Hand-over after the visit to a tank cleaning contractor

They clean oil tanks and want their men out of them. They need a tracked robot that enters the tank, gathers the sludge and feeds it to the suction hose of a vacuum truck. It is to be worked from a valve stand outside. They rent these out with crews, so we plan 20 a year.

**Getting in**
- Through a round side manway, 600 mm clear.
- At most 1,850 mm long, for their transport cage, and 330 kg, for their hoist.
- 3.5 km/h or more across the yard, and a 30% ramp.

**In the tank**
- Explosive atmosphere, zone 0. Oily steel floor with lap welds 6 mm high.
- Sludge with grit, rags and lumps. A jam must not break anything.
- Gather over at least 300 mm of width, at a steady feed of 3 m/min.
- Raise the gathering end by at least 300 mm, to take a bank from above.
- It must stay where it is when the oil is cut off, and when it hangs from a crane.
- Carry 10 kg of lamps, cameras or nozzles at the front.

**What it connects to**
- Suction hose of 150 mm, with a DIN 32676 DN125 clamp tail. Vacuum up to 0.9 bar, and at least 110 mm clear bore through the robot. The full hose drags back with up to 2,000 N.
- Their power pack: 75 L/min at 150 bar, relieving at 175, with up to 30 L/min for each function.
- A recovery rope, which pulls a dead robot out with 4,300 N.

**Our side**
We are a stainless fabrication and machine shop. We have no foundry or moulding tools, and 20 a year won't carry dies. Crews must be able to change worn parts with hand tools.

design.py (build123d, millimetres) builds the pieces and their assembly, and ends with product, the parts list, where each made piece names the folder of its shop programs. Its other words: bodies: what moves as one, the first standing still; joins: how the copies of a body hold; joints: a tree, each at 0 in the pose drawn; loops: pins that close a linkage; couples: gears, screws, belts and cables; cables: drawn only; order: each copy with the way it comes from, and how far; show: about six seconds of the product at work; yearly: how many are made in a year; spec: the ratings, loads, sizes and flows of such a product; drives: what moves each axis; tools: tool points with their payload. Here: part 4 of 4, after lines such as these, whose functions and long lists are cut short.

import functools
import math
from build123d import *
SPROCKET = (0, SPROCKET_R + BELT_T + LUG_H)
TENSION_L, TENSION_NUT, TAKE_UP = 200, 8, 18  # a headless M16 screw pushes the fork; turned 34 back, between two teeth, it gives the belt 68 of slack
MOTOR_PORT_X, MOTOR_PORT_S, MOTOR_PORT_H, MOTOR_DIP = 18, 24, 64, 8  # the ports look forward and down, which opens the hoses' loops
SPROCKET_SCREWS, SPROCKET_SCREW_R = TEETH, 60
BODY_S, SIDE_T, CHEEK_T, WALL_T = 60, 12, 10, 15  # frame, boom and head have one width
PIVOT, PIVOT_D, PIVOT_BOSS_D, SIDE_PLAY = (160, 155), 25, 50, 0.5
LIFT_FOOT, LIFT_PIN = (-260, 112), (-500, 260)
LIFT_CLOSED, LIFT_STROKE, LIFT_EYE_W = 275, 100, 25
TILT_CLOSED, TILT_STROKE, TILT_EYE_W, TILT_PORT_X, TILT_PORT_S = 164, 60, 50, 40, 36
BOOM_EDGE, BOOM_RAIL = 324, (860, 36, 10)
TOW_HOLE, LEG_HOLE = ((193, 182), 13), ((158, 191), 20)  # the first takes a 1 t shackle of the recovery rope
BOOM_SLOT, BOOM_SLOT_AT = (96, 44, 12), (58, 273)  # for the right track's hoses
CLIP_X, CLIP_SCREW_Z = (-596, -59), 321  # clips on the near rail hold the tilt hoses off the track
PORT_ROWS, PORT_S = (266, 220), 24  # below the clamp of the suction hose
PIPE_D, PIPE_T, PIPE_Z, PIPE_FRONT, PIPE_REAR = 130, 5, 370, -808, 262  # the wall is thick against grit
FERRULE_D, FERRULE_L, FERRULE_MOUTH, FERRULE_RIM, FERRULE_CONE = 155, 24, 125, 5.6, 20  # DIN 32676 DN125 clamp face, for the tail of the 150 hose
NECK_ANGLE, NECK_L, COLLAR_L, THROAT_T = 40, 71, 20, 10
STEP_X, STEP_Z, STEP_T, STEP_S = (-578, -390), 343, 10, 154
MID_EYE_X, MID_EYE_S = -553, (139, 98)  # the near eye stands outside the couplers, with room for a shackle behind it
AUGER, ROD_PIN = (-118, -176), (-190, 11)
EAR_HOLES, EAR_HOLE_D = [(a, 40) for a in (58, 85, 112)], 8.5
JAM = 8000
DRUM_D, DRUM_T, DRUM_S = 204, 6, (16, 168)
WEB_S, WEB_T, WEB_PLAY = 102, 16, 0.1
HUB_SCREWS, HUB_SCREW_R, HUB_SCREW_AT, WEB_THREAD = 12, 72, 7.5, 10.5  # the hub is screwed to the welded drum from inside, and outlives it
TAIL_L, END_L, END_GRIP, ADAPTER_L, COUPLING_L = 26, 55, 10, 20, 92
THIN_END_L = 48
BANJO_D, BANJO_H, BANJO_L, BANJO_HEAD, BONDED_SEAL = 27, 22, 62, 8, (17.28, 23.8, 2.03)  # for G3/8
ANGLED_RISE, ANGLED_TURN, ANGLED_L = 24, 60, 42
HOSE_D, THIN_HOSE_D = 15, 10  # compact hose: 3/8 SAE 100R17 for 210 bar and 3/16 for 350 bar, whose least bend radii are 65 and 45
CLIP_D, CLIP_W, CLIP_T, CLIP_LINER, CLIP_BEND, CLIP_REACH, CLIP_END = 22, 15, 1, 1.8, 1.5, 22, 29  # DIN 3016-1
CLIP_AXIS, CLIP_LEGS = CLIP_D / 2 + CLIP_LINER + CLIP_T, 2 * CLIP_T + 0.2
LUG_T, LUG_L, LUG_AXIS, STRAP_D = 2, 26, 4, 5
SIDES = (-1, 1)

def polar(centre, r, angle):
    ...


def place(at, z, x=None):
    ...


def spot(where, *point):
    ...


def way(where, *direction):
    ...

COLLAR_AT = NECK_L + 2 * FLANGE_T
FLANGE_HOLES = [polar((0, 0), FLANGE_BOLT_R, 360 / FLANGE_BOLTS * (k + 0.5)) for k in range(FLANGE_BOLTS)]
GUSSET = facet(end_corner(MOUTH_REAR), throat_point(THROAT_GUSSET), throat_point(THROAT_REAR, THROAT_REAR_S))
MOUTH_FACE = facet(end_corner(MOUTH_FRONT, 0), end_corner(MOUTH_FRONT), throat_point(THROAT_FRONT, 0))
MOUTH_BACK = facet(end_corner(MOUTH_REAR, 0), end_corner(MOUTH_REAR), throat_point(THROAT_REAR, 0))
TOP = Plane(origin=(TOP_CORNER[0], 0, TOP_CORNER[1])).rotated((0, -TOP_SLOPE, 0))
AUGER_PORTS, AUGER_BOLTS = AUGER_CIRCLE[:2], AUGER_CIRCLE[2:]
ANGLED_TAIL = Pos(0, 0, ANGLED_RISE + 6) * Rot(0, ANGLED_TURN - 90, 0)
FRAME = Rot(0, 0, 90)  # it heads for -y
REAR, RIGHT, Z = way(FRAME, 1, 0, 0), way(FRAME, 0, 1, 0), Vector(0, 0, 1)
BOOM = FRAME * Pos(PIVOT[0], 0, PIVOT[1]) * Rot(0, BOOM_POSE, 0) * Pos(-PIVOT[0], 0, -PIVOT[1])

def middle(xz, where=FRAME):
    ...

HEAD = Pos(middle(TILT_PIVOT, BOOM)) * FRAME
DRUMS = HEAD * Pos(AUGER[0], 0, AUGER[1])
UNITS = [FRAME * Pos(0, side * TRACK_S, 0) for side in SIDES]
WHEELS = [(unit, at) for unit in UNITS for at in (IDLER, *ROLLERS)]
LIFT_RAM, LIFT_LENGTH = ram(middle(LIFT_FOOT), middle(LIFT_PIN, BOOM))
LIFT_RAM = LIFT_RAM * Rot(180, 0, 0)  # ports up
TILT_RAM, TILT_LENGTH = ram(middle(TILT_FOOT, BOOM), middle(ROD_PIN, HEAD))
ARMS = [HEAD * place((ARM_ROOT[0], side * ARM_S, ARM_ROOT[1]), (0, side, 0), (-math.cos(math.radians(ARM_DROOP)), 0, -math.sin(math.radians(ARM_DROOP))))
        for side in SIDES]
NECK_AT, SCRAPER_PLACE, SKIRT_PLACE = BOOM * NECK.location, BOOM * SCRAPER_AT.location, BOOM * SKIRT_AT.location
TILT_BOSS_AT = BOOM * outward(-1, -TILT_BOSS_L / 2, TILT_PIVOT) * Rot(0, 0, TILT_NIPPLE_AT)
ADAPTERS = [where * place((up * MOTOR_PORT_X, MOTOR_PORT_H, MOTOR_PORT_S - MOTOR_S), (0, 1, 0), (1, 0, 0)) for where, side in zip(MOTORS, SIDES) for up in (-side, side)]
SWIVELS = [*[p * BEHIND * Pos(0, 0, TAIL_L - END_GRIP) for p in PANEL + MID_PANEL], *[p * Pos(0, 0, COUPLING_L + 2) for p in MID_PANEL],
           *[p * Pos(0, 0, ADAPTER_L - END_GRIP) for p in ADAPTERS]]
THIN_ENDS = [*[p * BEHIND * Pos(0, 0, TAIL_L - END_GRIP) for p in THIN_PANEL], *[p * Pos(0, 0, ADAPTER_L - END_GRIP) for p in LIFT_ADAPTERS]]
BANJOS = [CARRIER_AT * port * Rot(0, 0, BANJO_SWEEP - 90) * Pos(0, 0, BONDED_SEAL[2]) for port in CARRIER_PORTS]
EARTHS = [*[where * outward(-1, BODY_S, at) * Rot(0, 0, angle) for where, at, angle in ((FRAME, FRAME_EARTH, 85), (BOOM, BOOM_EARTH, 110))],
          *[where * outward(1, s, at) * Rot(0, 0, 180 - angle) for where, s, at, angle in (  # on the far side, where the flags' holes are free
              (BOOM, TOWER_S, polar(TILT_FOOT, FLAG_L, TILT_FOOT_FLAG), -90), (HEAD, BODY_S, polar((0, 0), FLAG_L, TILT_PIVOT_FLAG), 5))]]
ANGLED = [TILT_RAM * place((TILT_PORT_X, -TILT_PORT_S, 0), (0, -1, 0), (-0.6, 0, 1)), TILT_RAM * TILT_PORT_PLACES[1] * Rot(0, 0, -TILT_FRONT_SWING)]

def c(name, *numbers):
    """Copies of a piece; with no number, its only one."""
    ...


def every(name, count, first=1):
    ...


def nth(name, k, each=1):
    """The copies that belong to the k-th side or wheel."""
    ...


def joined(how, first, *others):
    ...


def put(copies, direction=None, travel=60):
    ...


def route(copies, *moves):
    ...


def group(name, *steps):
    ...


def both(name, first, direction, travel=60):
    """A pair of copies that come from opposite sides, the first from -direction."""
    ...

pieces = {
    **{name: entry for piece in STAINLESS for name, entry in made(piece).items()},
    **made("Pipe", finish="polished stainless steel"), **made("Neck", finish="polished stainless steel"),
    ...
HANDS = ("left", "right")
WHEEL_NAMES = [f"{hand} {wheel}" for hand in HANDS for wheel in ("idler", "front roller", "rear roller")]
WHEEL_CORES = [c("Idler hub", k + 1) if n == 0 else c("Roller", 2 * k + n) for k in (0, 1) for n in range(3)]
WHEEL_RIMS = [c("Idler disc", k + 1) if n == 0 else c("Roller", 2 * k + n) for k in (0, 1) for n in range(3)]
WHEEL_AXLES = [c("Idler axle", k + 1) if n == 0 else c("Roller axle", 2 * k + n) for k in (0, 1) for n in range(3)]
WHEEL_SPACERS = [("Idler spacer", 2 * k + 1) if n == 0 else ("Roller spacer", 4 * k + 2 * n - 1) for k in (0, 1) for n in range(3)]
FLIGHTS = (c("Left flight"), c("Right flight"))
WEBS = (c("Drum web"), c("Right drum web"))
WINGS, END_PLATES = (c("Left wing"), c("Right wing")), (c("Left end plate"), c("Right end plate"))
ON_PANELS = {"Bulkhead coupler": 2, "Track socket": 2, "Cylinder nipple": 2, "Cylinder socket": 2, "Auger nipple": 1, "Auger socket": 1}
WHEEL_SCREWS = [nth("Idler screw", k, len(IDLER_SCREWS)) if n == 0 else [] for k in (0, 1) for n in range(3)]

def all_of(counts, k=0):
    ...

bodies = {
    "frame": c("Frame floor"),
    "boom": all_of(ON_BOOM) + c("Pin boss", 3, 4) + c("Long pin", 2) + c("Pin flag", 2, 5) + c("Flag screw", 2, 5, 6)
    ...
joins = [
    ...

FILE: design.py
    *joined("weld", c("Bulkhead"), c("Boom side", 1), c("Boom shelf", 1)),
    *joined("weld", c("Track bulkhead"), c("Boom side", 2), c("Boom shelf", 2)),
    *joined("weld", c("Pipe"), c("Hose flange"), c("Elbow"), c("Pipe lug")),
    *joined("weld", c("Elbow"), c("Elbow lug", 1), c("Elbow lug", 2)),
    *joined("weld", c("Neck"), c("Elbow"), c("Neck flange")),
    *joined("weld", c("Collar"), c("Mouth flange"), c("Throat plate")),
    *joined("weld", c("Throat plate"), c("Mouth front"), c("Mouth back")),
    *joined("weld", c("Mouth front"), c("Tower foot")),
    *joined("weld", c("Head floor"), c("Carrier")),
]

# ---- order of assembly
BACK, RISE = way(BOOM, 1, 0, 0), way(BOOM, 0, 0, 1)
DOWN_NECK, OFF_TOP = way(NECK_AT, 0, 0, 1), way(HEAD * TOP.location, 0, 0, 1)


def off(plane, side=1):
    """Square off a plate of the mouth."""
    return way(BOOM, plane.z_dir.X, side * plane.z_dir.Y, plane.z_dir.Z)


def wheel_steps(w):
    core = [put(WHEEL_CORES[w])] + ([put(WHEEL_RIMS[w], RIGHT), put(WHEEL_SCREWS[w], RIGHT, 40)] if WHEEL_SCREWS[w] else [])
    bearings = [put(c("Bearing inner ring", 2 * w + n) + c("Bearing outer ring", 2 * w + n), end * RIGHT) for n, end in zip((1, 2), SIDES)]
    return group(WHEEL_NAMES[w], *core, put(WHEEL_AXLES[w], RIGHT, 120), *bearings,
                 {"put": nth("Axle O-ring", w, 2), "in_place": "opened"},  # stretched over the journals
                 *both("Wheel seal", 2 * w + 1, RIGHT), *both(*WHEEL_SPACERS[w], RIGHT))


def track_unit_steps(k):
    hand, out = HANDS[k], SIDES[k] * RIGHT
    rollers = [step for n in (1, 2) for step in (wheel_steps(3 * k + n), put([f"@{WHEEL_NAMES[3 * k + n]}"], -Z, 120),
                                                  put(c("Roller washer", 3 * k + 2 * n), -out, 20), put(c("Roller bolt", 3 * k + 2 * n), -out, 40))]
    return group(
        f"{hand} track unit",
        put(nth("Beam top", k)), put(nth("End wall", k), -Z, 20), put(nth("Motor plate", k), REAR, 30),
        *[step for n, end in zip((2 * k, 2 * k + 1), SIDES) for step in (
            group(f"beam side {n + 1}", put(nth("Beam side", n)), put(nth("Guide rail", n, 2), -end * RIGHT, 20)), put([f"@beam side {n + 1}"], end * RIGHT, 30))],
        put(nth("Beam foot", k, 2), -out, 30),
        group(f"{hand} fork", put(nth("Fork back", k)), *both("Fork leg", 2 * k + 1, RIGHT, 20), wheel_steps(3 * k), put([f"@{hand} idler"], -REAR, 130),
              *both("Fork screw", 2 * k + 1, RIGHT, 40)),
        put([f"@{hand} fork"], -REAR, 320), put(nth("Tension nut", k), REAR, 30), put(nth("Tension bolt", k), REAR, TENSION_L + 10),
        *rollers,
        put(nth("Track motor", k) + nth("Track motor shaft", k), -out, 140), put(nth("Motor screw", k, 4), -out, 110),
        group(f"{hand} sprocket", put(nth("Sprocket hub", k)), put(nth("Hub seal", k), -out, 20), put(nth("Sprocket", k), -out, 40),
              put(nth("Sprocket screw", k, SPROCKET_SCREWS), -out, 40)),
        put([f"@{hand} sprocket"], out, 110), put(nth("Hub cap", k), out, 60), put(nth("Hub nut", k), out, 20))


def cover_steps(k):
    """The cover goes on after the belt, under the rollers' outer bolts."""
    out, outer = SIDES[k] * RIGHT, (5 * k + 1, 5 * k + 3)
    return [put(c(f"{HANDS[k].title()} cover"), out, 50), put(c("Roller washer", *outer), out, 20), put(c("Roller bolt", *outer), out, 40),
            put(nth("Cover screw", k), REAR, 20)]


def pin_steps(n):
    body = (every("Long pin", 4) + c("Short pin"))[n - 1]
    return [group(f"pin {n}", put([body]), put(c("Pin flag", n), -RIGHT, 20)), put([f"@pin {n}"], -RIGHT, 140), put(c("Flag screw", n), -RIGHT, 20)]


def earth_steps(out, *numbers):
    return [put(c("Earth lug", *numbers), out, 20), put(c("Earth screw", *numbers), out, 20)]


def drum_steps(k):
    out = SIDES[k] * RIGHT
    return [group(f"{HANDS[k]} hub", put(nth("Drum hub", k)), put(nth("Web dowel", k), out, 20), put(nth("Drum seal", k), -out, 20)),
            group(f"{HANDS[k]} drum", put(nth("Drum shell", k)), put(WEBS[k], out, 80), put(FLIGHTS[k], out, 170),
                  put([f"@{HANDS[k]} hub"], -out, 100), put(nth("Hub screw", k, HUB_SCREWS), -out, 100)),
            put([f"@{HANDS[k]} drum"], out, 180), put(nth("Drum washer", k, 2), out, 60), put(nth("Drum bolt", k, 2), out, 100)]


def banjo_steps(k):
    """Its hose is fed out through the cheek's slot as it goes down."""
    over = (45 * Z, 30 * k * REAR + Z, 120 * Z)
    return [route(nth("Bonded seal", k), *over), route(nth("Banjo hose end", k), way(BANJOS[k], -16, 0, 0), *over),
            route(c("Bonded seal", k + 3), *over), route(nth("Banjo bolt", k), *over)]


order = [
    put(c("Frame floor")), put(c("Frame front wall"), -REAR, 20), put(c("Frame rear wall"), REAR, 20), put(c("Frame deck"), Z, 20),
    *[step for k in (0, 1) for step in (group(f"{HANDS[k]} frame side", put(nth("Frame side", k)), put(nth("Pin boss", k), -SIDES[k] * RIGHT, 20)),
                                        put([f"@{HANDS[k]} frame side"], SIDES[k] * RIGHT))],
    group("pivot bracket", put(c("Pivot lug")), put(c("Pivot boss"), RIGHT, 80), put(c("Pivot plate"), -REAR, 20), *both("Pivot bush", 1, RIGHT, 40),
          put(c("Grease nipple", 1, 2), REAR, 20)),
    put(["@pivot bracket"], REAR, 30), put(every("Pivot bolt", 4), REAR, 40), put(c("Front plate"), -REAR), put(c("Front bolt", 1, 2), -REAR, 30),
    group("lift cylinder", put(c("Lift barrel") + c("Lift rod")), put(c("Eye bush", 1, 2), RIGHT, 30),
          put(c("Small adapter", 1, 2), way(LIFT_RAM, 0, 0, 1), 20)),
    put(["@lift cylinder"], Z, 200), *pin_steps(1), put(c("Small hose end", 5, 6), way(LIFT_RAM, 0, 0, 1), 20), *earth_steps(-RIGHT, 1),
    *[step for k in (0, 1) for step in (track_unit_steps(k), put([f"@{HANDS[k]} track unit"], SIDES[k] * RIGHT, 100))],
    put(every("Foot dowel", 4), Z, 160), put(every("Foot screw", 8), Z, 160),
    *[route(c(name, first + row, first + row + 2), 40 * way(ADAPTERS[0], 0, 0, 1), 170 * Z)
      for row in (1, 0) for name, first in (("Port adapter", 1), ("Swivel hose end", 11))],
    {"put": c("Track", 1, 2), "in_place": "wound"},  # the endless belts are levered on sideways while the idlers are drawn back
    *cover_steps(0), *cover_steps(1),
    group("boom", put(c("Boom deck")), put(c("Front tie"), RISE, 20), put(c("Rear tie"), RISE, 20),
          *[step for k in (0, 1) for step in (group(f"{HANDS[k]} boom side", put(nth("Boom side", k)), put(nth("Pin boss", k + 2), -SIDES[k] * RIGHT, 20),
                                                    put(nth("Boom rail", k), SIDES[k] * RIGHT, 20),
                                                    put(nth("Boom shelf", k), SIDES[k] * RIGHT, 20)), put([f"@{HANDS[k]} boom side"], SIDES[k] * RIGHT))],
          put(c("Bulkhead"), -RIGHT, 80), put(c("Track bulkhead"), RIGHT, 80), put(c("Hose guard"), -RISE, 30), *earth_steps(-RIGHT, 2),
          put(all_of(ON_PANELS), BACK, 40), put(every("Lock nut", 6) + every("Small lock nut", 4), -BACK, 30),
          put(every("Swivel hose end", 6) + every("Small hose end", 4), -BACK, 20)),
    put(["@boom"], RISE, 300),
    group("pivot pin", put(c("Pivot pin")), put(c("Pivot flag"), RIGHT, 20)), put(["@pivot pin"], RIGHT, 140), put(c("Flag screw", 6), RIGHT, 20),
    *both("Pivot washer", 1, RIGHT, 20), *both("Eye bolt", 1, RIGHT, 30), *pin_steps(2),
    group("pipe", put(c("Pipe")), put(c("Hose flange"), BACK, 20), put(c("Pipe lug"), -RISE, 40), put(c("Elbow"), -BACK, 20), put(c("Neck"), DOWN_NECK, 20),
          put(c("Neck flange"), DOWN_NECK, 20), put(c("Elbow lug", 1, 2), -RISE, 20),
          *both("Pipe bracket", 1, RIGHT, 20), *both("Pipe step", 1, RIGHT, 20), *[put(nth("Step rib", k, 2), -RISE, 20) for k in (0, 1)]),
    put(["@pipe"], RISE, 120), route(c("Lug bolt", 1, 2), 110 * BACK, -150 * Z), *both("Nose screw", 1, RIGHT, 30),
    put(every("Bracket washer", 4), RISE, 20), put(every("Bracket bolt", 4), RISE, 40),
    *[route(nth("Bracket nut", k, 2), -22 * RISE, 150 * SIDES[k] * RIGHT) for k in (0, 1)], put(every("Eye bolt", 4, 3), RISE, 30), put(c("Eye nut", 1, 2), -RISE, 15),
    put(c("Coupler bracket"), RISE, 90), put(c("Coupler bolt", 1, 2), RISE, 40), put(c("Coupler nut", 1, 2), -RISE, 20),
    put(c("Quick coupling", 1, 2), -BACK, 30), put(c("Lock nut", 7, 8), BACK, 30),
    put(c("Swivel hose end", 7, 8), BACK, 20), put(c("Swivel hose end", 9, 10), -BACK, 20),
    group("mouth", put(c("Mouth flange")), put(c("Collar"), DOWN_NECK, 20), put(c("Throat plate"), DOWN_NECK, 20), put(c("Mouth back"), off(MOUTH_BACK), 20),
          put(c("Mouth front"), off(MOUTH_FACE), 20),
          *[step for k, side in enumerate(SIDES) for step in (put(nth("Mouth gusset", k), off(GUSSET, side), 20), put(WINGS[k], side * RIGHT, 20),
                                                              put(END_PLATES[k], side * RIGHT, 40))],
          group("tower", put(c("Tower back")), put(c("Tilt boss"), -REAR, 20),
                *[step for k in (0, 1) for step in (group(f"{HANDS[k]} tower plate", put(nth("Tower plate", k)), put(nth("Tower boss", k), -SIDES[k] * RIGHT, 20)),
                                                    put([f"@{HANDS[k]} tower plate"], SIDES[k] * RIGHT))]),
          put(c("Tower foot"), off(MOUTH_FACE), 20), put(["@tower"], off(MOUTH_FACE), 40), *both("Tilt bush", 1, RIGHT, 40),
          put(c("Grease nipple", 3), way(TILT_BOSS_AT, 1, 0, 0), 20),
          put(c("Skid", 1, 2), -RISE, 20), put(every("Skid screw", 4), RISE, 20),
          put(c("Scraper"), off(MOUTH_BACK), 20), put(c("Scraper strip"), off(MOUTH_BACK), 20), put(every("Scraper bolt", 4), off(MOUTH_BACK), 30),
          put(every("Scraper nut", 4), -off(MOUTH_BACK), 15),
          *[route(copies, -4 * off(MOUTH_FACE), 30 * BACK - 30 * RISE, -60 * RISE) for copies in (c("Skirt"), c("Scraper strip", 2))],
          put(every("Scraper bolt", 4, 5), off(MOUTH_FACE), 30), put(every("Scraper nut", 4, 5), -off(MOUTH_FACE), 15)),
    put(c("O-ring"), DOWN_NECK, 20), put(["@mouth"], -BACK, 120),
    *[route(nth("Flange screw", k), -26 * DOWN_NECK, way(NECK_AT, x, y, 0)) for k, (x, y) in enumerate(FLANGE_HOLES)],
    group("head", put(c("Head floor")), put(c("Carrier"), -Z, 20), *both("Cheek", 1, RIGHT, 20), put(c("Head top"), Z, 60), *both("Hood", 1, RIGHT, 20),
          group("auger motor", put(c("Auger motor") + c("Auger shaft")), put(c("Port O-ring", 1, 2), RIGHT, 100)),
          put(["@auger motor"], -RIGHT, 180), put(every("Auger motor screw", len(AUGER_BOLTS)), -RIGHT, 60),
          *banjo_steps(1), *banjo_steps(0), *drum_steps(0), *drum_steps(1),
          put(c("Ear bracket"), OFF_TOP, 20), put(c("Ear bolt", 1, 2), OFF_TOP, 60), put(c("Ear nut", 1, 2), -OFF_TOP, 15),
          group("tilt cylinder", put(c("Tilt barrel") + c("Tilt rod")), *both("Eye bush", 3, RIGHT, 30), *both("Eye bush", 5, RIGHT, 30),
                {**put(c("Angled hose end", 2), way(ANGLED[1], 0, 0, 1), 20),  # swung in on its swivel nut, under the rear port
                 "turn": {"at": ANGLED[1].position, "axis": way(ANGLED[1], 0, 0, 1), "angle": -25}},
                put(c("Angled hose end", 1), way(ANGLED[0], 0, 0, 1), 20)),
          route(["@tilt cylinder"], -4 * Z, -200 * way(TILT_RAM, 1, 0, 0)), *pin_steps(4)),
    put(["@head"], -REAR, 200), *pin_steps(3), *pin_steps(5), *earth_steps(RIGHT, 3, 4),
    put(c("Earth washer"), -RIGHT, 20), put(c("Earth screw", 5), -RIGHT, 20),
    *[put(nth("Clip band", k) + nth("Clip liner", k), -RIGHT, 30) for k in (0, 1)], put(c("Clip screw", 1, 2), -RIGHT, 30),
    *[step for k, arm in enumerate(("Left arm", "Right arm")) for step in (
        put(nth("Standoff", k, 2), SIDES[k] * RIGHT, 20),
        group(f"{HANDS[k]} arm", put(c(arm)), put(nth("Arm tip", k), way(ARMS[k], 1, 0, 0), 40), put(nth("Tip screw", k), -SIDES[k] * RIGHT, 20),
              put(nth("Tip nut", k), SIDES[k] * RIGHT, 30)),
        put([f"@{HANDS[k]} arm"], SIDES[k] * RIGHT, 40), put(nth("Arm washer", k, 2), SIDES[k] * RIGHT, 30), put(nth("Arm bolt", k, 2), SIDES[k] * RIGHT, 50))],
]

# ---- Hoses. The power pack gives 75 L/min at 150 bar and relieves at 175; manual valves at the stand pass up to 30 L/min to each pair of lines,
# and its stop button dumps the pressure. Both tracks and the auger take 28 + 28 + 16 L/min at full speed; the auger's valve has cross-port reliefs.
# The tracks' valves are pressure compensated and have two ranges. The yard range gives 4.2 km/h; in the tank, the work range gives 6 L/min or 15 m/min
# at full lever, with which the robot meets a wall with 9 J. A feed of 3 m/min is a fifth of that, and turns the geared motors at 24 rpm.
# In neutral, after a stop and unplugged, the lift's double valve shuts both sides of its cylinder, and the boom stays where it is. The boom's weight gives
# 39 bar on the piston's side, and the chassis, hanging from it on a crane, 26 bar on the rod's side; the valve holds 250 on each.
# The tilt's double valve does the same for the head: its weight hangs on the rod's side, and the auger's cut presses on the piston's.
# At work the boom is let down on its skids and lifted by 8, to pass over the floor's lap welds of 6; the scraper stays on the floor, bent.
# Neither the hose's drag nor the auger's cut can draw the rod out, so the robot's whole weight keeps the head down, with up to 1 kN at the flights.
# The cylinders' restrictors pass 1.7 L/min to the lift and 1.3 to the tilt, which gives 5 and 10 deg/s at full lever.
# A cylinder's blocked rod side reaches 287 bar, which its tube, hose and couplers bear.
# No motor has a drain line: check valves let each case's leakage into whichever of its two lines is the return.
# The robot carries no electrics. The umbilical belongs to the stand: its recovery rope is shackled to the holes in the boom's legs,
# the pivot's eyes carry only the hoses' stocking, and its ten lines plug into the rear couplers:
#   left track motor: two 3/8 hoses, from the rear tie through the boom, in a loop down to the motor
#   right track motor: the same, from the far bulkhead through the slot in the boom's side, where each is in spiral wrap
#   lift cylinder: two 3/16 hoses, from the rear tie through the boom to its valve block
#   auger motor: two 3/8 hoses in spiral wrap, from the near bulkhead over the quick couplings and through the near cheek, to banjos on the carrier
#   tilt cylinder: two 3/16 hoses in spiral wrap, from the near bulkhead along the boom
# Earth straps of 10 mm2 bridge the lift and tilt pivots; the umbilical's earth wire goes under a screw on the near side of the boom.
# The hoses' covers and the spiral wrap are antistatic, as track, scraper and skirt are.
REAR_RUN = [(30, -132, 284), (-81, -124, 316), (-170, -104, 366), (-250, -95, 390)]
DROP_RUN = [(-628, -100, 383), (-676, -112, 362), (-726, -136, 335)]
MAIN_RUN = [(-780, -162, 332), (-880, -186, 350), (-965, -163, 332)]  # a slack bow, which the tilt hoses draw in as the head rises
HEAD_RUN = [(-1020, -140, 314), (-1055, -130, 299), (-1101, -108, 284)]
IN_CLIP = (-BODY_S - BOOM_RAIL[2] - CLIP_AXIS, CLIP_SCREW_Z - CLIP_REACH)
THIN_RUN = [(24, -87, 288), (CLIP_X[1], *IN_CLIP), (-160, -90, 293), (-290, -95, 282), (-453, -92, 291), (CLIP_X[0], *IN_CLIP), (-700, -104, 313)]
TILT_RUN = [(-965, -144, 336), (-1010, -117, 331)]
LOOPS = ((19, 282), (39, 268))  # how far out and how high the hoses of a track motor's upper and lower port enter the boom
SLOT_RUN_S, SLOT_RUN_PITCH, SLOT_WRAP_D = (19, 29), 18, 17  # the right track's hoses turn out to the slot, whose edges bear on their wrap
OVER_PIVOT = (86, 230)  # the left track's lower line rises over the frame's deck
LIFT_RUNS = ([(-218, -3, 269), (-56, -8, 228), (62, 16, 282)], [(-192, 3, 253), (-56, 22, 224), (40, 20, 260)])  # off the barrel, over the frame, under the boom
WRAP = "#2b2a35 plastic"


def stations(body, where, points, beside=(0, 0, 0)):
    return [[body, spot(where, *(Vector(p) + beside))] for p in points]


def mouth_of(body, where, length, heading=1):
    """Where a hose leaves a fitting along its z, or enters it."""
    return [[body, spot(where, 0, 0, length), way(where, 0, 0, heading)]]


def cable(d, *legs, finish="black rubber"):
    """A station without a heading takes the mean of the stretches on either side."""
    points = [point for leg in legs for point in leg]
    stretches = [(b[1] - a[1]).normalized() for a, b in zip(points, points[1:])]
    means = [(a + b).normalized() for a, b in zip(stretches[:1] + stretches, stretches + stretches[-1:])]
    return {"d": d, "finish": finish, "through": [point if len(point) > 2 else [*point, mean] for point, mean in zip(points, means)]}


def sideways(where, height=0):
    """A fitting whose hose leaves along its x."""
    return where * Pos(0, 0, height) * Rot(0, 90, 0)

def track_hose(k):
    side, (s, top), end = SIDES[k // 2], LOOPS[k % 2], SWIVELS[10 + k]
    start = spot(FRAME.inverse() * end, 0, 0, END_L)
    r = (top + 6 - start.Z) / (1 + math.cos(math.radians(MOTOR_DIP)))
    x, z = polar((start.X, start.Z), r, 90 + MOTOR_DIP)
    front = (x - r, side * (3 * s + MOTOR_PORT_S) / 4, z)
    left = [[(-20, -PORT_S + 4, top - 2)], [(OVER_PIVOT[0], -PORT_S, OVER_PIVOT[1])]][k % 2]
    right = [(-30, SLOT_RUN_S[k % 2], top), (BOOM_SLOT_AT[0], BODY_S - SIDE_T / 2, BOOM_SLOT_AT[1] + SLOT_RUN_PITCH / 2 * SIDES[1 - k % 2])]
    return cable(HOSE_D, mouth_of("frame", end, END_L), [["frame", spot(FRAME, *front), Z]], [["boom", spot(BOOM, x, side * s, top), BACK]],
                 stations("boom", BOOM, left if side < 0 else right), mouth_of("boom", SWIVELS[k], END_L, -1))


def lift_hose(k):
    """Each lies in a wave under the boom's deck, 15 longer than it needs to be with the boom right down; lifting brings its ends closer."""
    wave = [stations(body, where, [at]) for body, where, at in zip(("lift barrel", "frame", "boom"), (FRAME, FRAME, BOOM), LIFT_RUNS[k])]
    return cable(THIN_HOSE_D, mouth_of("lift barrel", THIN_ENDS[4 + k], THIN_END_L), *wave, mouth_of("boom", THIN_ENDS[k], THIN_END_L, -1))


def auger_hoses(k):
    beside = Vector(0, 0.5, 0.87) * (0.5 - k) * HOSE_D
    return [cable(HOSE_D, mouth_of("boom", SWIVELS[4 + k], END_L), stations("boom", BOOM, REAR_RUN, beside), mouth_of("boom", SWIVELS[6 + k], END_L, -1)),
            cable(HOSE_D, mouth_of("boom", SWIVELS[8 + k], END_L),
                  stations("boom", BOOM, DROP_RUN + MAIN_RUN + HEAD_RUN, Vector(0, 0.87, 0.5) * (0.5 - k) * HOSE_D),
                  mouth_of("head", sideways(BANJOS[k], BANJO_H / 2), BANJO_L, -1))]


def tilt_hose(k):
    beside = Vector(0, 0, (0.5 - k) * THIN_HOSE_D)
    return cable(THIN_HOSE_D, mouth_of("boom", THIN_ENDS[2 + k], THIN_END_L), stations("boom", BOOM, THIN_RUN, beside),
                 stations("boom", BOOM, MAIN_RUN[:2], beside + (0, 19, 0)), stations("boom", BOOM, TILT_RUN, beside),
                 mouth_of("tilt barrel", sideways(ANGLED[k] * ANGLED_TAIL), ANGLED_L, -1))


def earth_strap(first, second, k, over):
    return cable(STRAP_D, mouth_of(first, sideways(EARTHS[k], LUG_AXIS), LUG_L), stations("boom", BOOM, over),
                 mouth_of(second, sideways(EARTHS[k + 1], LUG_AXIS), LUG_L, -1), finish="#7f9a2c plastic")


def spiral_wrap(d, run, beside=(0, 0, 0)):
    return wound(d, stations("boom", BOOM, run, beside))


def wound(d, points):
    sleeve = cable(d, points, finish=WRAP)
    line = Edge.make_spline([point[1] for point in sleeve["through"]], [point[2] for point in sleeve["through"]])
    steps = round(4 * line.length / (0.8 * d))
    rims = [place(line @ (k / steps), line % (k / steps), RIGHT.cross(line % (k / steps))) * Rot(0, 0, 90 * k) for k in range(steps + 1)]
    return [sleeve, cable(0.07 * d, [["boom", spot(rim, 0.49 * d, 0, 0), way(rim, 0, math.pi, 0.8).normalized()] for rim in rims], finish=WRAP)]


cables = [
    *[track_hose(k) for k in range(4)], *[lift_hose(k) for k in (0, 1)], *auger_hoses(0), *auger_hoses(1), *[tilt_hose(k) for k in (0, 1)],
    *spiral_wrap(33, REAR_RUN), *spiral_wrap(33, DROP_RUN), *spiral_wrap(44, DROP_RUN[-1:] + MAIN_RUN, (0, 5, 0)), *spiral_wrap(33, MAIN_RUN[-1:] + HEAD_RUN),
    *spiral_wrap(22, THIN_RUN), *spiral_wrap(23, TILT_RUN), *[strip for k in (2, 3) for strip in wound(SLOT_WRAP_D, track_hose(k)["through"][-3:])],
    earth_strap("frame", "boom", 0, [(76, -66, 264), (104, -66, 298)]), earth_strap("boom", "head", 2, [(-1027, 93, 287)]),
]


def hinge(name, on, moves, at, axis=RIGHT, **more):
    return {"name": name, "type": "hinge", "on": on, "moves": moves, "at": at, "axis": axis, **more}


def corner(a, b, opposite):
    """The angle between sides a and b of a triangle."""
    return math.degrees(math.acos((a * a + b * b - opposite ** 2) / (2 * a * b)))


def cylinder_joints(name, on, moves, pivot, where, length, closed, stroke, sense):
    """A hinge and the cylinder that works it, whose stroke ends are its stops; sense is 1 if it rises as the rod comes out."""
    pin_at, ends = spot(where, length, 0, 0), (closed, closed + stroke)
    base, crank = (where.position - pivot).length, (pin_at - pivot).length
    low, high = sorted(sense * (corner(base, crank, end) - corner(base, crank, length)) for end in ends)
    swing = sorted(sense * (corner(base, length, crank) - corner(base, end, crank)) for end in ends)
    return [hinge(name, on, moves, pivot, range=[math.ceil(10 * low) / 10, math.floor(10 * high) / 10],
                  holds_by=c(f"{name.title()} barrel") + c(f"{name.title()} rod")),  # by its load-holding valve
            hinge(f"{name} swing", on, f"{name} barrel", where.position, range=swing),
            {"name": f"{name} stroke", "type": "slide", "on": f"{name} barrel", "moves": f"{name} rod", "at": pin_at, "axis": way(where, 1, 0, 0),
             "range": [end - length for end in ends]}]


WORKING = {"lift": -0.1, "tilt": 12}  # the scraper is drawn straight, just off the floor; at work the lift is at -0.9, where the floor bends it and the skids are 8 above it, and the flights are just above the skids' soles

product = {
    "name": "Tracked tank cleaning robot",
    "yearly": 20,
    "pieces": pieces,
    "bodies": bodies,
    "joins": joins,
    "joints": [
        *[hinge(f"{hand} track", "frame", f"{hand} sprocket", middle(SPROCKET, unit), -RIGHT) for hand, unit in zip(HANDS, UNITS)],
        *[hinge(name, "frame", name, middle(at, unit), -RIGHT) for name, (unit, at) in zip(WHEEL_NAMES, WHEELS)],
        *cylinder_joints("lift", "frame", "boom", middle(PIVOT), LIFT_RAM, LIFT_LENGTH, LIFT_CLOSED, LIFT_STROKE, 1),
        *cylinder_joints("tilt", "boom", "head", HEAD.position, TILT_RAM, TILT_LENGTH, TILT_CLOSED, TILT_STROKE, -1),
        hinge("auger", "head", "auger", DRUMS.position, -RIGHT),
    ],
    "loops": [{"between": ["lift rod", "boom"], "at": middle(LIFT_PIN, BOOM), "axis": RIGHT},
              {"between": ["tilt rod", "head"], "at": middle(ROD_PIN, HEAD), "axis": RIGHT}],
    "couples": [{"follows": name, "drive": f"{HANDS[w // 3]} track", "between": WHEEL_RIMS[w] + nth("Sprocket", w // 3), "belt": f"Track-{w // 3 + 1}"}
                for w, name in enumerate(WHEEL_NAMES)],
    "drives": [  # rated at 150 bar and peak at 175, on the cylinders' shortest levers; the tracks at 120 and at their reliefs' 140. Valves hold each axis
        *[{"joint": f"{hand} track", "by": nth("Track motor", k) + nth("Track motor shaft", k), "rated": 400, "peak": 470, "speed": 640}
          for k, hand in enumerate(HANDS)],
        {"joint": "lift", "by": ["Lift barrel-1", "Lift rod-1"], "rated": 4000, "peak": 4650, "speed": 5},
        {"joint": "tilt", "by": ["Tilt barrel-1", "Tilt rod-1"], "rated": 950, "peak": 1100, "speed": 10},
        {"joint": "auger", "by": ["Auger motor-1", "Auger shaft-1"], "rated": 330, "peak": 380, "speed": 600},
    ],
    "tools": [{"on": "Ear bracket-1", "at": spot(HEAD * TOP.location, EAR_HOLES[1][0], 0, EAR_HOLES[1][1]), "payload_kg": 10}],
    "cables": cables,
    "order": order,
    "show": [
        {"move": {"lift": 10, "left track": 120, "right track": 120}, "seconds": 1.5},
        {"move": {"tilt": 26, "auger": 180}, "seconds": 1},
        {"move": {**WORKING, "auger": 540}, "seconds": 1.5},
        {"move": {"auger": 1440, "left track": 360, "right track": 360}, "seconds": 2.5, "steady": True},
    ],
    "spec": {
        "size": [470, 1650, 470],
        "grams": 294000,
        "flows": [{"of": "sludge", "bar": 0.9, "in": spot(NECK_AT, 0, 0, COLLAR_AT + COLLAR_L), "out": spot(BOOM, PIPE_REAR + FERRULE_L - 4, 0, PIPE_Z),
                   "bore": 110}],
        "loads": [*[{"joint": f"{hand} track", "newton_metres": 470} for hand in HANDS], {"joint": "auger", "newton_metres": 380},
                  {"joint": "lift", "newton_metres": 4000}, {"joint": "tilt", "newton_metres": 950},  # stalled; at the head, the robot tips long before
                  {"on": "Boom side-1", "newtons": 4300, "way": REAR, "at": spot(BOOM, TOW_HOLE[0][0] + TOW_HOLE[1] / 2, SIDE_T / 2 - BODY_S, TOW_HOLE[0][1])},  # towed dead, by one leg
                  {"on": "Drum shell-1", "newtons": 2300, "way": REAR, "at": spot(DRUMS, -DRUM_D / 2, -WEB_S, 0)},  # all that the tracks' grip can push
                  {"on": "Drum shell-1", "newtons": JAM, "way": -RIGHT, "at": spot(DRUMS, DRUM_D / 2, -WEB_S, 0)},  # a lump between a flight and the mouth
                  {"on": "Eye bolt-5", "newtons": 1500, "way": Z, "at": spot(BOOM, MID_EYE_X, -MID_EYE_S[0], STEP_Z + STEP_T + 40)},  # half the weight, on a crane
                  {"on": "Hose flange-1", "newtons": 2000, "way": REAR, "at": spot(BOOM, PIPE_REAR + FERRULE_L, 0, PIPE_Z + FERRULE_D / 2 - 4)}],  # dragging the full hose
    },
}
